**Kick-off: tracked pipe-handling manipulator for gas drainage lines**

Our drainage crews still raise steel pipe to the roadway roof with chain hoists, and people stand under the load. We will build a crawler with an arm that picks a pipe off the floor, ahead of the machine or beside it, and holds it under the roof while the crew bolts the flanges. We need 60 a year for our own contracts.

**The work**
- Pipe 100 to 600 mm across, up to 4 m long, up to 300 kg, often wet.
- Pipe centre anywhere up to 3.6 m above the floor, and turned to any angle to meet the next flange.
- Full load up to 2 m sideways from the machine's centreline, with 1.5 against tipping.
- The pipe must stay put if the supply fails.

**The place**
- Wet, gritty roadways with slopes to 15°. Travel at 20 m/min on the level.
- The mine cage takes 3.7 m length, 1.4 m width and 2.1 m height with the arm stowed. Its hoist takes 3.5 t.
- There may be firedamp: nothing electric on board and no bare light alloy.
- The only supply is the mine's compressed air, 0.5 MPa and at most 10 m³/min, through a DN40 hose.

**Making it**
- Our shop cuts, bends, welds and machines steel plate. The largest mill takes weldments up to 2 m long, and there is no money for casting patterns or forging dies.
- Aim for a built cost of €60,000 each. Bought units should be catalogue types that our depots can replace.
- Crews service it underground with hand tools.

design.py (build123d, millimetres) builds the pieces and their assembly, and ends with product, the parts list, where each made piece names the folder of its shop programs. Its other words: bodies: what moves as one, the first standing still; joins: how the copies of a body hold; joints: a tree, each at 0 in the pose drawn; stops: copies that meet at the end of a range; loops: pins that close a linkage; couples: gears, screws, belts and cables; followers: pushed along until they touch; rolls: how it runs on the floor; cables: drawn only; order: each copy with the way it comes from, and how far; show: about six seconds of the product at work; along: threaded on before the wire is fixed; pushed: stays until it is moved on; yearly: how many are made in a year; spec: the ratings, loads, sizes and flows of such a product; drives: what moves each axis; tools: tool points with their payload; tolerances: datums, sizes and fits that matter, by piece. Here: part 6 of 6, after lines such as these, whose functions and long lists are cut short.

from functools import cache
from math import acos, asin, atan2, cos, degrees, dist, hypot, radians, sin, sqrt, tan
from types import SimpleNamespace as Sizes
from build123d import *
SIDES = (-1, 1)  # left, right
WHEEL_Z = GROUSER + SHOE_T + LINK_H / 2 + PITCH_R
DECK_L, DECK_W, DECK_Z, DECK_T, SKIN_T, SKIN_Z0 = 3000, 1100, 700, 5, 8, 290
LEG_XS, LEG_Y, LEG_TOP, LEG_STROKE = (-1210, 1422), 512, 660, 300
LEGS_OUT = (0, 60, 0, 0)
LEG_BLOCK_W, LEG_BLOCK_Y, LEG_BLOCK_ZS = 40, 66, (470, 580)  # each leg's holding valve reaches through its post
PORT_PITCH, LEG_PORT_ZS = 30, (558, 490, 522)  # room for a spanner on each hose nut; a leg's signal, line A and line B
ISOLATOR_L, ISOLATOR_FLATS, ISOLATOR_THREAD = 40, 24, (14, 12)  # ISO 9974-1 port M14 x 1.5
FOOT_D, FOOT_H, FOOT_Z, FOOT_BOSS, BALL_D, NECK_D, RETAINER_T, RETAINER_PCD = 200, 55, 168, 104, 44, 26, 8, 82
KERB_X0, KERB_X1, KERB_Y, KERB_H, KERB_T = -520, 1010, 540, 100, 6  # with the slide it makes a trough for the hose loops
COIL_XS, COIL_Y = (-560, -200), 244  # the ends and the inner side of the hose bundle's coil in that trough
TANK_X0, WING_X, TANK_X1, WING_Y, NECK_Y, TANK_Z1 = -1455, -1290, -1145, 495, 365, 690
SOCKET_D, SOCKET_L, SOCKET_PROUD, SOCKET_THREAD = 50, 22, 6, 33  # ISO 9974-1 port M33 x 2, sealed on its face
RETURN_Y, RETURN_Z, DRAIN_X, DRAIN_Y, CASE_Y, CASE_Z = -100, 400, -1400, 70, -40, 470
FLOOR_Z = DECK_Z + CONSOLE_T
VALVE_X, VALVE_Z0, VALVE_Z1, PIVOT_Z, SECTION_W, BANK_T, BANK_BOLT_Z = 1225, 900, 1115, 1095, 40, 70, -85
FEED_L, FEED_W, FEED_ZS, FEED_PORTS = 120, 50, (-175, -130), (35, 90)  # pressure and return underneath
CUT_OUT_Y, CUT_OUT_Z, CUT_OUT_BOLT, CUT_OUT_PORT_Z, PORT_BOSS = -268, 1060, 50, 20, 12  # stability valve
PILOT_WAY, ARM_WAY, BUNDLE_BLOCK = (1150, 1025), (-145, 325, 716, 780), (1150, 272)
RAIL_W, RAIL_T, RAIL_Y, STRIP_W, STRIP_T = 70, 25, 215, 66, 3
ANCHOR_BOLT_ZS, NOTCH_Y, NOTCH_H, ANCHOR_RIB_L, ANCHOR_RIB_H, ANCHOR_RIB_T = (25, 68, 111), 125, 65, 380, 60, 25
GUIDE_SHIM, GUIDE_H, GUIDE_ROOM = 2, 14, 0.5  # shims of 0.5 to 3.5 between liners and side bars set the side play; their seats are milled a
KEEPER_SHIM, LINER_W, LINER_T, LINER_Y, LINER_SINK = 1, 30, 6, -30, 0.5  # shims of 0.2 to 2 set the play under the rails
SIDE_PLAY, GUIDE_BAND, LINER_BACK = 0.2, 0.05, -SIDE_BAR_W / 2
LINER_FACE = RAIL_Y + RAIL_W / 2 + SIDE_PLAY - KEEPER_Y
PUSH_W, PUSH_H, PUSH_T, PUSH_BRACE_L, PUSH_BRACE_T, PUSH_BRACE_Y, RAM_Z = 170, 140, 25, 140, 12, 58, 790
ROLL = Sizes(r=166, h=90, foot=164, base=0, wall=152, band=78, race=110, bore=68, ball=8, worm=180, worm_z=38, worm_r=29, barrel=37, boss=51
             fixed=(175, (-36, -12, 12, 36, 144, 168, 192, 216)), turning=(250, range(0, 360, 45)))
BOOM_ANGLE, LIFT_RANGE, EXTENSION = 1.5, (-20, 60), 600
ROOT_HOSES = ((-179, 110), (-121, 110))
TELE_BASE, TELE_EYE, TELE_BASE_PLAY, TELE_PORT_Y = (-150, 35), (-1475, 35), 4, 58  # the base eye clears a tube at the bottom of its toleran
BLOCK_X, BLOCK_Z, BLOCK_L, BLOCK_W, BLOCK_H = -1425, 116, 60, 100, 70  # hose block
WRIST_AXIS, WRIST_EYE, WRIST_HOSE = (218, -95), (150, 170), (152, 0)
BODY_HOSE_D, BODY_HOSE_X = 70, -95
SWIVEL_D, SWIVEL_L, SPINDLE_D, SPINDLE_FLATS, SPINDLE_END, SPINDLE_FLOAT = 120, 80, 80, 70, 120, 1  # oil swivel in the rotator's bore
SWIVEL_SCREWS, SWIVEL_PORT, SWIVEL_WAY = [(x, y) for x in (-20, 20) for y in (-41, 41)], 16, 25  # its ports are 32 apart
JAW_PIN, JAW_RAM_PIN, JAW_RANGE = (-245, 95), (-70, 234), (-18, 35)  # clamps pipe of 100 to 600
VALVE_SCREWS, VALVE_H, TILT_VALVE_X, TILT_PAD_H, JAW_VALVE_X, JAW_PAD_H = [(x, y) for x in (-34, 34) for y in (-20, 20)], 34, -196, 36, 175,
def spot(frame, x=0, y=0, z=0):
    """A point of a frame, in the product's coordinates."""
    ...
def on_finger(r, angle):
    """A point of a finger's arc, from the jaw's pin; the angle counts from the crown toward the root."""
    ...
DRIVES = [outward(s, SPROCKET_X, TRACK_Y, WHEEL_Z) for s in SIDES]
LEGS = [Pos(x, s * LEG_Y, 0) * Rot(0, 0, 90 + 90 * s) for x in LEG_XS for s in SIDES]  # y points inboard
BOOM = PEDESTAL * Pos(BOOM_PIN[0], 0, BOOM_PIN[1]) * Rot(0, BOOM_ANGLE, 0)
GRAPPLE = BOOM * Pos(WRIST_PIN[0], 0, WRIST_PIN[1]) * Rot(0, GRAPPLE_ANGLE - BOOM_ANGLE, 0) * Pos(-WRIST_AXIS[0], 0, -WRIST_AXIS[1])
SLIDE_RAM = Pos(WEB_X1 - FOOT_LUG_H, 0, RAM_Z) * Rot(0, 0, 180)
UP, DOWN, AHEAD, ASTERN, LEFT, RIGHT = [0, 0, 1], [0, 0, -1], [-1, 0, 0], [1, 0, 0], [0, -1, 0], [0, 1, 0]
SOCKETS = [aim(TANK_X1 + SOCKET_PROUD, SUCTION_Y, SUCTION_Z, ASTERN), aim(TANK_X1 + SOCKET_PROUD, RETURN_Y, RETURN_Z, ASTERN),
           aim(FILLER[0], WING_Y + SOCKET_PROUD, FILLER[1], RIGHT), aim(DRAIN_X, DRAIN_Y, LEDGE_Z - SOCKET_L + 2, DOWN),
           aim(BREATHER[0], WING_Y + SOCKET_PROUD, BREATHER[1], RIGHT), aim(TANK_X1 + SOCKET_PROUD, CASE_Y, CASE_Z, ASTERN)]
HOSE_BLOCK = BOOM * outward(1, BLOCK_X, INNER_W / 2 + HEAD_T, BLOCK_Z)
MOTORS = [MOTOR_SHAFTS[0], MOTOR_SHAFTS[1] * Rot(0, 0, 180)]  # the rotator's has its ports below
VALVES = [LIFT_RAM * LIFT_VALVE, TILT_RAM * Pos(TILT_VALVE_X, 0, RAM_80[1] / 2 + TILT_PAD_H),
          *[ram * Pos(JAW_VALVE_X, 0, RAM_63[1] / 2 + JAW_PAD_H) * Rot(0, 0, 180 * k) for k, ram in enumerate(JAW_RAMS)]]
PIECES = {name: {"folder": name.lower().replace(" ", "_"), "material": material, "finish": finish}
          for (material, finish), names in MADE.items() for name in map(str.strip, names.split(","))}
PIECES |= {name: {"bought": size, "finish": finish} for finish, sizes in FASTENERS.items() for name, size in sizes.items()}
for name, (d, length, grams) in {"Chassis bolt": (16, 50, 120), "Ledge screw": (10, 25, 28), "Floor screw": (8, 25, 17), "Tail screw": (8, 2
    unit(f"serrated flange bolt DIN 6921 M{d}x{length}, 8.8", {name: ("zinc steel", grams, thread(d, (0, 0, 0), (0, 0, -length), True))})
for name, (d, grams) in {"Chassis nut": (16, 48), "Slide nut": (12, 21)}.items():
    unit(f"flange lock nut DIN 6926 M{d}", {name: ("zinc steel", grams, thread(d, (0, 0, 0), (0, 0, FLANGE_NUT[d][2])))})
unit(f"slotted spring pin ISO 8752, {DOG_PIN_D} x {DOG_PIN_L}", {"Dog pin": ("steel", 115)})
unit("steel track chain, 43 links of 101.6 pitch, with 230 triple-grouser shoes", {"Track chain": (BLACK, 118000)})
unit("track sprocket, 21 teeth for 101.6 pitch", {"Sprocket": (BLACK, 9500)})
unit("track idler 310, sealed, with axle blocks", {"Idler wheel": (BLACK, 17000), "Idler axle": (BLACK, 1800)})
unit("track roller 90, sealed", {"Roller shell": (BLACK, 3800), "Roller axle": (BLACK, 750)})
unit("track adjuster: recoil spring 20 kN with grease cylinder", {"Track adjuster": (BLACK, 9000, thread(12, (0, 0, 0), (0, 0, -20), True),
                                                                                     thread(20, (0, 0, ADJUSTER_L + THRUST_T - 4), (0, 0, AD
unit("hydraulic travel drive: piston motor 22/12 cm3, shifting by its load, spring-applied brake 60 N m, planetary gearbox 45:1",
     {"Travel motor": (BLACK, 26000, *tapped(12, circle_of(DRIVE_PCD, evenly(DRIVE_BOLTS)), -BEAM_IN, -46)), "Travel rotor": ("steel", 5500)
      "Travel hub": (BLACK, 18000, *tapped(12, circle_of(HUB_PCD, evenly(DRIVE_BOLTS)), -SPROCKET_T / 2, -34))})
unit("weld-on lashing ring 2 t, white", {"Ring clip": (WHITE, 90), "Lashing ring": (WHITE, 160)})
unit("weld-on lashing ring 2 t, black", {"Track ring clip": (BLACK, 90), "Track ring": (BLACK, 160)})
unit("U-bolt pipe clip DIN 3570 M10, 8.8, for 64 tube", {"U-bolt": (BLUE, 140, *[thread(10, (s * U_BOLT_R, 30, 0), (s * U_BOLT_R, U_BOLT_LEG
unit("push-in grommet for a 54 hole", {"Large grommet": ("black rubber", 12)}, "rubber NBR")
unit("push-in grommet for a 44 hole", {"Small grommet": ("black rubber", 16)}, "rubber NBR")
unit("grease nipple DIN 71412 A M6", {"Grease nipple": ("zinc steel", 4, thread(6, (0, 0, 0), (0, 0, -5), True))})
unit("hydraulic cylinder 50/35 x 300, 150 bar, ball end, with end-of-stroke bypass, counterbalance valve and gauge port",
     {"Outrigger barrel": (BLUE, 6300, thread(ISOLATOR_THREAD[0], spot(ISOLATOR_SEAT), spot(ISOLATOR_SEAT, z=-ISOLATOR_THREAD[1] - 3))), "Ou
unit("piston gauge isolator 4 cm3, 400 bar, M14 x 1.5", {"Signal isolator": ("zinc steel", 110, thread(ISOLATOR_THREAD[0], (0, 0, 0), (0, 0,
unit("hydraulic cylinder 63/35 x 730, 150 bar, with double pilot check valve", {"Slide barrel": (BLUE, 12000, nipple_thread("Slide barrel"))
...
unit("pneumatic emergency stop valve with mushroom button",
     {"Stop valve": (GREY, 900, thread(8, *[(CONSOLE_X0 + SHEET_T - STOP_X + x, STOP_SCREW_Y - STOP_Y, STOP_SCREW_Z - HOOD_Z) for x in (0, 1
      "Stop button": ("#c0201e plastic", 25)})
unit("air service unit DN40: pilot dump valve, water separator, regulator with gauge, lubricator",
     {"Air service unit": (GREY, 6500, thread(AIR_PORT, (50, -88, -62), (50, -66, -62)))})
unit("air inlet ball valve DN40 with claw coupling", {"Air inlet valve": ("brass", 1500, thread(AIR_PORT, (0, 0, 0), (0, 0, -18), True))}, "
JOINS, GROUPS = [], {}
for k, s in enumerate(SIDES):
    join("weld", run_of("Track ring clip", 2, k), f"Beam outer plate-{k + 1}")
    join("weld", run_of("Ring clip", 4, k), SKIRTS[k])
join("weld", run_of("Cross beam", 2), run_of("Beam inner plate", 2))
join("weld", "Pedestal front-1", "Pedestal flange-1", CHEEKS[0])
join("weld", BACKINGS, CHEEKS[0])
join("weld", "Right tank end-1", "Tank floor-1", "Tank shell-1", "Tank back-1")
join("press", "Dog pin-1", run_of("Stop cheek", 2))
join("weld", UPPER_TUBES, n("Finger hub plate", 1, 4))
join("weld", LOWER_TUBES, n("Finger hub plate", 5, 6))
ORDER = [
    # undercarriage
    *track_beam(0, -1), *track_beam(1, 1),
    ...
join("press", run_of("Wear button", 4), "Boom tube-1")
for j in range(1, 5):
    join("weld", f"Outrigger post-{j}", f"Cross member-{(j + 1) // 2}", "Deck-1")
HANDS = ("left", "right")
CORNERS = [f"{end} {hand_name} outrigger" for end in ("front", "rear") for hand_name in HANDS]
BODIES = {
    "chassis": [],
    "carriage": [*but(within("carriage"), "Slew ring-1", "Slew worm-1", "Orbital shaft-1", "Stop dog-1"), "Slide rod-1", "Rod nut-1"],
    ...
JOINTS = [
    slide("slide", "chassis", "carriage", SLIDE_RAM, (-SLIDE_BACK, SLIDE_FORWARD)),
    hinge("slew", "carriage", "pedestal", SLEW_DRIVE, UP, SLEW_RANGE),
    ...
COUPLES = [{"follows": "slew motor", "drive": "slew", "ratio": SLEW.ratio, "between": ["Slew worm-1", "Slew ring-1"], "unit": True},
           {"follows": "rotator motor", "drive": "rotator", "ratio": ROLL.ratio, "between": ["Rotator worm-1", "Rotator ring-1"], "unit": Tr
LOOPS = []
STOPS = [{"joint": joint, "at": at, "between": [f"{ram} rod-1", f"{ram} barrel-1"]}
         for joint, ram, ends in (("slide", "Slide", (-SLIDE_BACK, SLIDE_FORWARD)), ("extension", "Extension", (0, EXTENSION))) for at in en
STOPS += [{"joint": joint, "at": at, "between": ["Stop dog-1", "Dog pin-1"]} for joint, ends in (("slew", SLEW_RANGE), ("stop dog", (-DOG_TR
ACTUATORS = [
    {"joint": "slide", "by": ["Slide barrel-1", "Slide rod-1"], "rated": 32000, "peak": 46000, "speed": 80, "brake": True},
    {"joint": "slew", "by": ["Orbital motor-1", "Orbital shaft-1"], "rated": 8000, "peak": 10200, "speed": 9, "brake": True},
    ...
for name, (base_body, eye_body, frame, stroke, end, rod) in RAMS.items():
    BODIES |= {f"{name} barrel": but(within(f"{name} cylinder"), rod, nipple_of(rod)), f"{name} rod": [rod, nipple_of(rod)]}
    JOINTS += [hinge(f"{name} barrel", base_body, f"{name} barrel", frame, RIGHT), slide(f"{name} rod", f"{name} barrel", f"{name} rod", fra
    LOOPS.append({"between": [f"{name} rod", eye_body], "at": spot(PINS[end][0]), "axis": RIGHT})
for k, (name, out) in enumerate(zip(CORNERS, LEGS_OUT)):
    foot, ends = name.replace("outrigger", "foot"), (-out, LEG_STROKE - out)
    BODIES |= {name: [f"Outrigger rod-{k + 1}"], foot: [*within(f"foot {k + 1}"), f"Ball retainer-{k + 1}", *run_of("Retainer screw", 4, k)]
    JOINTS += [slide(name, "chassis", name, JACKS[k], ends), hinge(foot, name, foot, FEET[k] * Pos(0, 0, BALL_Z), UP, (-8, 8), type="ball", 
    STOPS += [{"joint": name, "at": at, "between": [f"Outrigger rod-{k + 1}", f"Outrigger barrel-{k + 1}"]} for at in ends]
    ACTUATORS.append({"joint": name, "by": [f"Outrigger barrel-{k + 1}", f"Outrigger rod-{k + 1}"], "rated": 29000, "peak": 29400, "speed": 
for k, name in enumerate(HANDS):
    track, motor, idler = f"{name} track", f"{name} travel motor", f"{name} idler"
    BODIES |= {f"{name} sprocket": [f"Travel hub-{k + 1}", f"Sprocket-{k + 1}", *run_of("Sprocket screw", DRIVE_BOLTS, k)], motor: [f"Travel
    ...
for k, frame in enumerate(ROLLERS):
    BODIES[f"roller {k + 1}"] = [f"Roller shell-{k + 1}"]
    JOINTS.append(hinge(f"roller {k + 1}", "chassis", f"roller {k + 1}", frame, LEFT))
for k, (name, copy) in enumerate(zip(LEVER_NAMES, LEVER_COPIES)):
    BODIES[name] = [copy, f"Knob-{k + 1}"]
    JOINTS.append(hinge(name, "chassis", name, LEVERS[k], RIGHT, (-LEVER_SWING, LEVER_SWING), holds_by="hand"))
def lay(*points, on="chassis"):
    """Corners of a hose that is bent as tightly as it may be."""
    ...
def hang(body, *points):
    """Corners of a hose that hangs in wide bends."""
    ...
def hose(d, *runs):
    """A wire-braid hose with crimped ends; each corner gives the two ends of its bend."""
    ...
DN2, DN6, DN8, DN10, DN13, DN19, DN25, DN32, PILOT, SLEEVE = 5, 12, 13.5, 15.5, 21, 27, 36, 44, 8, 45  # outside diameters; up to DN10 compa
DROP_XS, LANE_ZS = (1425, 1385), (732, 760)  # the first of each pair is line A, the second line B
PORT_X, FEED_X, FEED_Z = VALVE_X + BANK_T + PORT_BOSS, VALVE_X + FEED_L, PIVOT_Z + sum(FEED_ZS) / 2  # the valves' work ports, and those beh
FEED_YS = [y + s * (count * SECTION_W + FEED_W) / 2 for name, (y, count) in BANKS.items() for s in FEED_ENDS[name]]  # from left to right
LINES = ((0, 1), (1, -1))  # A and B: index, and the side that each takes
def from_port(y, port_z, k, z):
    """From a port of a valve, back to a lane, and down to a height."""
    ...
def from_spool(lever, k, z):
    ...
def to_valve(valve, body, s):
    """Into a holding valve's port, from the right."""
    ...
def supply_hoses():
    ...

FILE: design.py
def bank_hoses():
    """Pressure and return hang in loops from the travel bank to each of the others; then the stability valve's signal and drain."""
    y, z = CUT_OUT_Y + PORT_PITCH, PIVOT_Z + FEED_ZS[0]
    return [*[hose(DN13, lay(*[(VALVE_X + x, end, height) for end, height in ((a, z), (a, z - 125), (b, z - 125), (b, z))])) for a, b in (FEED_YS[:2], FEED_YS[2:]) for x in FEED_PORTS],
            *[hose(DN6, lay((PORT_X, y, CUT_OUT_Z + s * CUT_OUT_PORT_Z), (1365, y, CUT_OUT_Z + s * CUT_OUT_PORT_Z), (1365, *end), (VALVE_X + BANK_T, *end)))
              for s, end in ((1, (15, 1045)), (-1, (-180, 985)))]]


def from_leg_valve(j, k, z):
    """Where a leg's signal (0), line A or line B leaves the console's valves."""
    if k:
        return from_spool(CORNERS[j], k - 1, z)
    return from_port(CUT_OUT_Y + (j % 2 - 1) * PORT_PITCH, CUT_OUT_Z + SIDES[j // 2] * CUT_OUT_PORT_Z, 1 - j // 2, z)


def into_leg(j, k):
    """The port of a leg's signal, line A or line B; all face inboard."""
    return LEG_XS[j // 2], SIDES[j % 2] * (LEG_Y - LEG_BLOCK_Y - (0 if k else ISOLATOR_L)), LEG_PORT_ZS[k]


def front_leg_hose(j, k):
    """Under the banks' loops and down through the deck, forward between the channels, and under the cross member into the well beside the tank."""
    (x, _, z), s, low = into_leg(j, k), SIDES[j], LEG_PORT_ZS[2]
    drop, y, height, run, lane = (1070, 1110, 1090)[k], -186 + 14 * s, (772, 725, 750)[k], min(z, 540), 168 * s
    start = from_leg_valve(j, k, height)
    line = [(-1050, lane, z), (-1050, 392 * s, z), (x, 392 * s, z)]
    signal = [(-900, lane, run), (-1064, 150 * s, low), (-1064, 378 * s, low), (-1150, 378 * s, low), (x, 378 * s, z)]
    return hose(DN6 if k else DN2, start, lay((1310, start[-1][1][1], height), (1215 + 10 * s, y, height), (drop, y, height), (drop, y, run), (950, y, run),
                                              (560, lane, run), *(line if k else signal), into_leg(j, k)))


def rear_leg_hose(j, k):
    """Down into the power bay: the left leg's over the cooler, the right leg's across behind the air motor."""
    x, _, z = into_leg(j, k)
    aside, near, far = x + (0, 22, -22)[k], (-290, -325, -325)[k], (-80, -130, -105)[k]
    left = [(aside, near, z + 90), (aside, near, z), (x, near - 95, z)]
    right = [*([], [(1402, -300, 655), (1402, -130, 655)], [(1375, -300, 640), (1375, -135, 640)])[k], (x, far, z + 60), (x, far, z)]
    return hose(DN6 if k else DN2, from_leg_valve(j, k, DECK_Z), lay(*(left, right)[j % 2], into_leg(j, k)))


def travel_hoses(k, s):
    ports = [spot(drive, 22 * s, 0, -225) for drive in DRIVES]
    return [hose(DN10, from_spool(f"{name} track", k, 790 + 22 * k),
                 lay((1130 - 25 * k, y, 790 + 22 * k), (1100 - 25 * k, y, 300 + 25 * k), (port[0], 0.4 * port[1], WHEEL_Z + 25 * k), port))
            for name, y, port in zip(HANDS, (-140, -50), ports)]


def leak_oil_hose(s):
    x, y, z = spot(DRIVES[s > 0], z=-225)
    return hose(DN6, lay((x, y, z + 28), (x, y - 80 * s, z + 45), (600, CASE_Y + 8 * s, CASE_Z), (TANK_X1 + SOCKET_PROUD + 34, CASE_Y + 8 * s, CASE_Z)))


def arm_hoses(k, s):
    """Through the hood's window: between the rails, or in loops in the trough on the deck's right side, long enough for the whole slide and slew."""
    z, low, motor, slide_x = LANE_ZS[k], DECK_Z + 10 + 17 * k, spot(MOTORS[0], 44, 0, 88 - 16 * s), spot(SLIDE_RAM, 125 + 20 * s)[0]
    return [hose(DN10, from_spool("slew", k, z), lay((1230, -NOTCH_Y, z), (920 - 10 * s, -NOTCH_Y, z)),
                 hang("chassis", (895 - 10 * s, -NOTCH_Y, 930 - 15 * s), (690, -40, 930 - 15 * s)), hang("carriage", (660, 440 + 9 * s, 935 - 12 * s), (520, 480 + 9 * s, 785)),
                 lay((-135 - 9 * s, 485 + 9 * s, 785), (-135 - 9 * s, 365 - 9 * s, 785), (motor[0], 365 - 9 * s, 785), (motor[0], 365 - 9 * s, motor[2]), motor, on="carriage")),
            hose(DN10, from_spool("slide", k, z), lay((1230, NOTCH_Y, z), (830, NOTCH_Y, z), (slide_x, NOTCH_Y, RAM_Z + 45), (slide_x, 20, RAM_Z + 45))),
            hose(DN10, from_spool("lift", k, z), lay((1250, 185, z), (1100, 188, z), (1000, 240, z), (900, 300, low + 4)),
                 lay((600, 300, low + 36), (600, 410, low + 38), (800, 410, low + 50), (800, 300, low + 68), (520, 300, low + 72), (300, 300 - 9 * s, low)),
                 hang("chassis", (-190, 309 - 9 * s, 715), (-55 - 5 * s, 325 - 9 * s, 930)), hang("pedestal", (115 - 12 * s, 255 - 9 * s, 1106)),
                 hang("lift barrel", spot(VALVES[0], 20 * s, -55, 62), spot(VALVES[0], 20 * s, 60, 62))),
            hose(DN10, from_spool("extension", k, z), lay((1250, 208, z), (1100, 208, z), (1000, 260, z), (860, 340, low)),
                 lay((-130, 340, low), (-130, 450, low)), hang("chassis", (220, 440 - 9 * s, low)),
                 hang("pedestal", (400, 320, 965 - 12 * s), (560, 205 - 9 * s, 1136), (810, 160 - 9 * s, 1310), (800, 160 - 9 * s, 1500)),
                 lay(*[spot(BOOM, ROOT_HOSES[k][0], y, ROOT_HOSES[k][1]) for y in (165, TELE_PORT_Y)], on="boom")),
            *[hose(d, from_spool(lever, k, z), lay((1270, BUNDLE_BLOCK[1] + y, z), (BUNDLE_BLOCK[0] + BLOCK_L / 2, BUNDLE_BLOCK[1] + y, z)))
              for lever, d, y in (("tilt", DN8, -PORT_PITCH), ("rotator", DN10, 0), ("grip", DN8, PORT_PITCH))]]


def bundle():
    """Six hoses, loose in one sleeve, with a coil in the trough for slide, lift, extension and half a turn round the pedestal, all at once."""
    y, z, out = BUNDLE_BLOCK[1] + 18, FLOOR_Z + 40, KERB_Y - SLEEVE / 2 - 1
    (front, rear), pitch = COIL_XS, SLEEVE + 1
    return hose(SLEEVE, lay((BUNDLE_BLOCK[0] - BLOCK_L / 2, y, z), (1010, y, z), (780, out, 725), (front, out, 725), (front, COIL_Y, 745)),
                lay((rear, COIL_Y, 745), (rear, out - pitch, 725), (front + pitch, out - pitch, 725), (front + pitch, COIL_Y + pitch, 745)),
                lay((rear - pitch, COIL_Y + pitch, 760), (rear - pitch, out, 780), (front, out, 772), (front, 305, 800)),
                hang("chassis", (-270, 315, 800), (-255, 290, 1014)), hang("boom", (-313, 160, 1316)),
                hang("inner boom", spot(BOOM, -1190, 125, BLOCK_Z), spot(BOOM, BLOCK_X + BLOCK_L / 2, 115, BLOCK_Z)))


def head_hoses(k, s):
    """From the head's block, in loops for the whole tilt; the jaws' line goes through the wrist plate to the swivel, and on from its spindle to both jaws."""
    front, port = BLOCK_X - BLOCK_L / 2, s * SWIVEL_PORT
    to_swivel = hose(DN8, hang("inner boom", *[spot(BOOM, front + x, y, BLOCK_Z + port) for x, y in ((0, 128), (-65, 128), (-65, 260))]),
                     lay(*[spot(GRAPPLE, x, y, z) for x, y, z in ((WRIST_HOSE[0], 260, port / 2), (WRIST_HOSE[0], 50, port / 2), (WRIST_HOSE[0], 0, port), (ROLL.h, 0, port))], on="wrist"))
    to_jaws = [hose(DN8, lay(*[spot(GRAPPLE, x, y, up * SWIVEL_PORT) for x, y in ((ROLL.h - SPINDLE_END, -port), (BODY_HOSE_X - 9 * s, -port), (BODY_HOSE_X - 9 * s, 108))], on="grapple"),
                    hang("grapple", spot(GRAPPLE, BODY_HOSE_X - 40 - 9 * s, 108, 190 * up)), to_valve(valve, f"{name} jaw barrel", s * up))
               for name, up, valve in zip(("upper", "lower"), (1, -1), VALVES[2:])]
    x = s * PORT_PITCH / 2
    return [hose(DN8, hang("inner boom", *[spot(BOOM, BLOCK_X + x, y, BLOCK_Z + BLOCK_W / 2 + z) for y, z in ((110, 0), (110, 48), (225 - 9 * s, 48))]),
                 hang("tilt barrel", *[spot(VALVES[1], x, y, z) for y, z in ((9 * s - 225, -100), (-88, -100), (-88, VALVE_H / 2), (-42, VALVE_H / 2))])),
            hose(DN10, hang("inner boom", *[spot(HOSE_BLOCK, x, 25, z) for z in (BLOCK_H, 230)]),
                 hang("wrist", *[spot(MOTORS[1], x, y, 88 - 16 * s) for x, y in ((240, -170), (240, 0), (44, 0))])), to_swivel, *to_jaws]


HOSES = [*supply_hoses(), *bank_hoses(), bundle(), *[(front_leg_hose, rear_leg_hose)[j // 2](j, k) for j in range(len(LEGS)) for k in range(len(LEG_PORT_ZS))],
         *[h for k, s in LINES for h in (*travel_hoses(k, s), leak_oil_hose(s), *arm_hoses(k, s), *head_hoses(k, s))]]

product = {
    "name": "Tracked mining pipe-handling manipulator",
    "yearly": 60,
    "pieces": PIECES,
    "bodies": BODIES,
    "joins": JOINS,
    "joints": JOINTS,
    "stops": STOPS,
    "loops": LOOPS,
    "couples": COUPLES,
    "followers": [{"joint": "stop dog", "between": ["Stop dog-1", "Pedestal flange-1"], "pushed": True}],
    "rolls": {"along": AHEAD, "wheels": [[f"{name} track", f"Sprocket-{k + 1}"] for k, name in enumerate(HANDS)]},
    "drives": ACTUATORS,
    # 300 kg is carried on the outriggers: at any reach along the machine, and to the side out to 2000 from the slew axis (150 kg at the full 2375).
    # The stability valve keeps to this. It adds the pressures in the two legs of each side, and when a side falls to 22 bar (4.3 kN; 1.5 against tipping),
    # or the legs are up, it cuts the load signal of every arm spool but boom in and jaws. Its creep button lets the empty arm be stowed slowly.
    # A leg can't lock pressure in against its end stop: in the last 3 of its stroke the bypass drains the piston's side to the tank. With its foot in the air it
    # reads 3 bar; with a load on it, it sinks off the bypass and reads that load. The bypass passes less than the spool sends, so the leg draws in from there too.
    # A cut signal hose loses 4 cm3, which is 2 of a leg's stroke, and stops the arm.
    "tools": [{"on": "Grapple flange-1", "at": spot(GRAPPLE, JAW_PIN[0] + on_finger(0, 0)[0]), "payload_kg": 300}],
    # Air, 5 bar, 10 m3/min from the mine's main: inlet valve > dump valve, separator, regulator, lubricator > DN32 > air motor > silencer.
    # Pilot air, two 8 mm tubes: inlet valve > stop valve > dump valve, which shuts and vents the motor's line when the button is struck.
    # Oil, 150 bar, 28 L/min: tank > shut-off > DN25 > pump > DN13 > relief and selector in the travel bank > travel spools, or DN13 to the outrigger bank,
    # or DN13 to the arm bank: one at a time, so the legs' levers are dead while the arm works. Each of these two banks has its own unloader, which spills what
    # its spools don't take at 10 bar over the load. Back by DN19 through the cooler and the filter.
    # The air motor's exhaust, 0.2 kg/s at about -10 C, cools the oil by up to 4 kW.
    # The gauge on the travel bank shows the pump's pressure; each arm spool has its own port reliefs.
    # Travel bank: two DN10 to each travel motor, whose brake is lifted by the same lines; one DN6 takes its leak oil to the tank.
    # Outrigger bank: two DN6 to each leg's counterbalance valve, which holds the leg and meters it down. The isolator in that valve's block passes the pressure
    # on the piston to a closed DN2 line, and so to the stability valve: no hose is open to the oil that carries the machine.
    # Arm bank: two DN10 each to slew motor, slide, lift and extension; six in one sleeve to the head's block, and on to the rotator's motor (DN10), the tilt (DN8),
    # and through the two-way swivel and its flow divider to the jaws (DN8). The oil runs at 5.2 m/s at most. Nothing is electric: the roadway may hold gas.
    # Hoses are drawn by their outside, without end fittings and clips, and the six in the sleeve as one
    "cables": HOSES,

    # The slide's side play is set at assembly: each keeper floats 0.75 either way on its screws, and is tightened with the liners 0.4 wider apart than the rails
    # measure; a guide shim is then picked to fill the gap behind them. The bands keep that play even along the travel
    "tolerances": {
        "Slide rail": {"features": [{"at": [0, RAIL_W / 2, RAIL_T / 2], "place": GUIDE_BAND}]},
        "Side bar": {"features": [{"at": [0, LINER_BACK + GUIDE_SHIM, GUIDE_H / 2], "place": GUIDE_BAND}]},
        "Keeper liner": {"datums": [[0, LINER_BACK, LINER_W / 2]], "features": [{"at": [0, LINER_FACE, LINER_W / 2], "place": GUIDE_BAND}]},
    },
    "order": ORDER,
    "show": [
        {"move": {"roll": 400}, "seconds": 0.9},
        {"move": {name: FOOT_Z - out for name, out in zip(CORNERS, LEGS_OUT)}, "seconds": 0.5},
        {"move": {"slide": 600, "slew": 90, "upper jaw": 30, "lower jaw": 30}, "seconds": 1.1},
        {"move": {"lift": -12, "tilt": -66, "extension": 200}, "seconds": 0.9},
        {"move": {"upper jaw": 0, "lower jaw": 0}, "seconds": 0.5},
        {"move": {"lift": 50, "tilt": -35}, "seconds": 1.2},
        {"move": {"slew": 10, "extension": EXTENSION, "rotator": 80}, "seconds": 1},
    ],
    "spec": {
        "grams": 3000000,  # ready for work; the pieces leave out some 130 kg of oil and hoses, and the weld metal
        "use": "vehicle, wet",
        "loads": [{"on": "Finger inner band-4", "newtons": 3000, "way": DOWN}],
        # From the return filter through the baffle to the strainer. All other ways of oil and air lie in bought units and hoses, and aren't drawn
        "flows": [{"of": "oil", "bar": 0.2, "in": spot(SOCKETS[1], z=-SOCKET_L), "out": spot(SOCKETS[0], 25, 0, -100), "bore": 25}],
    },
}
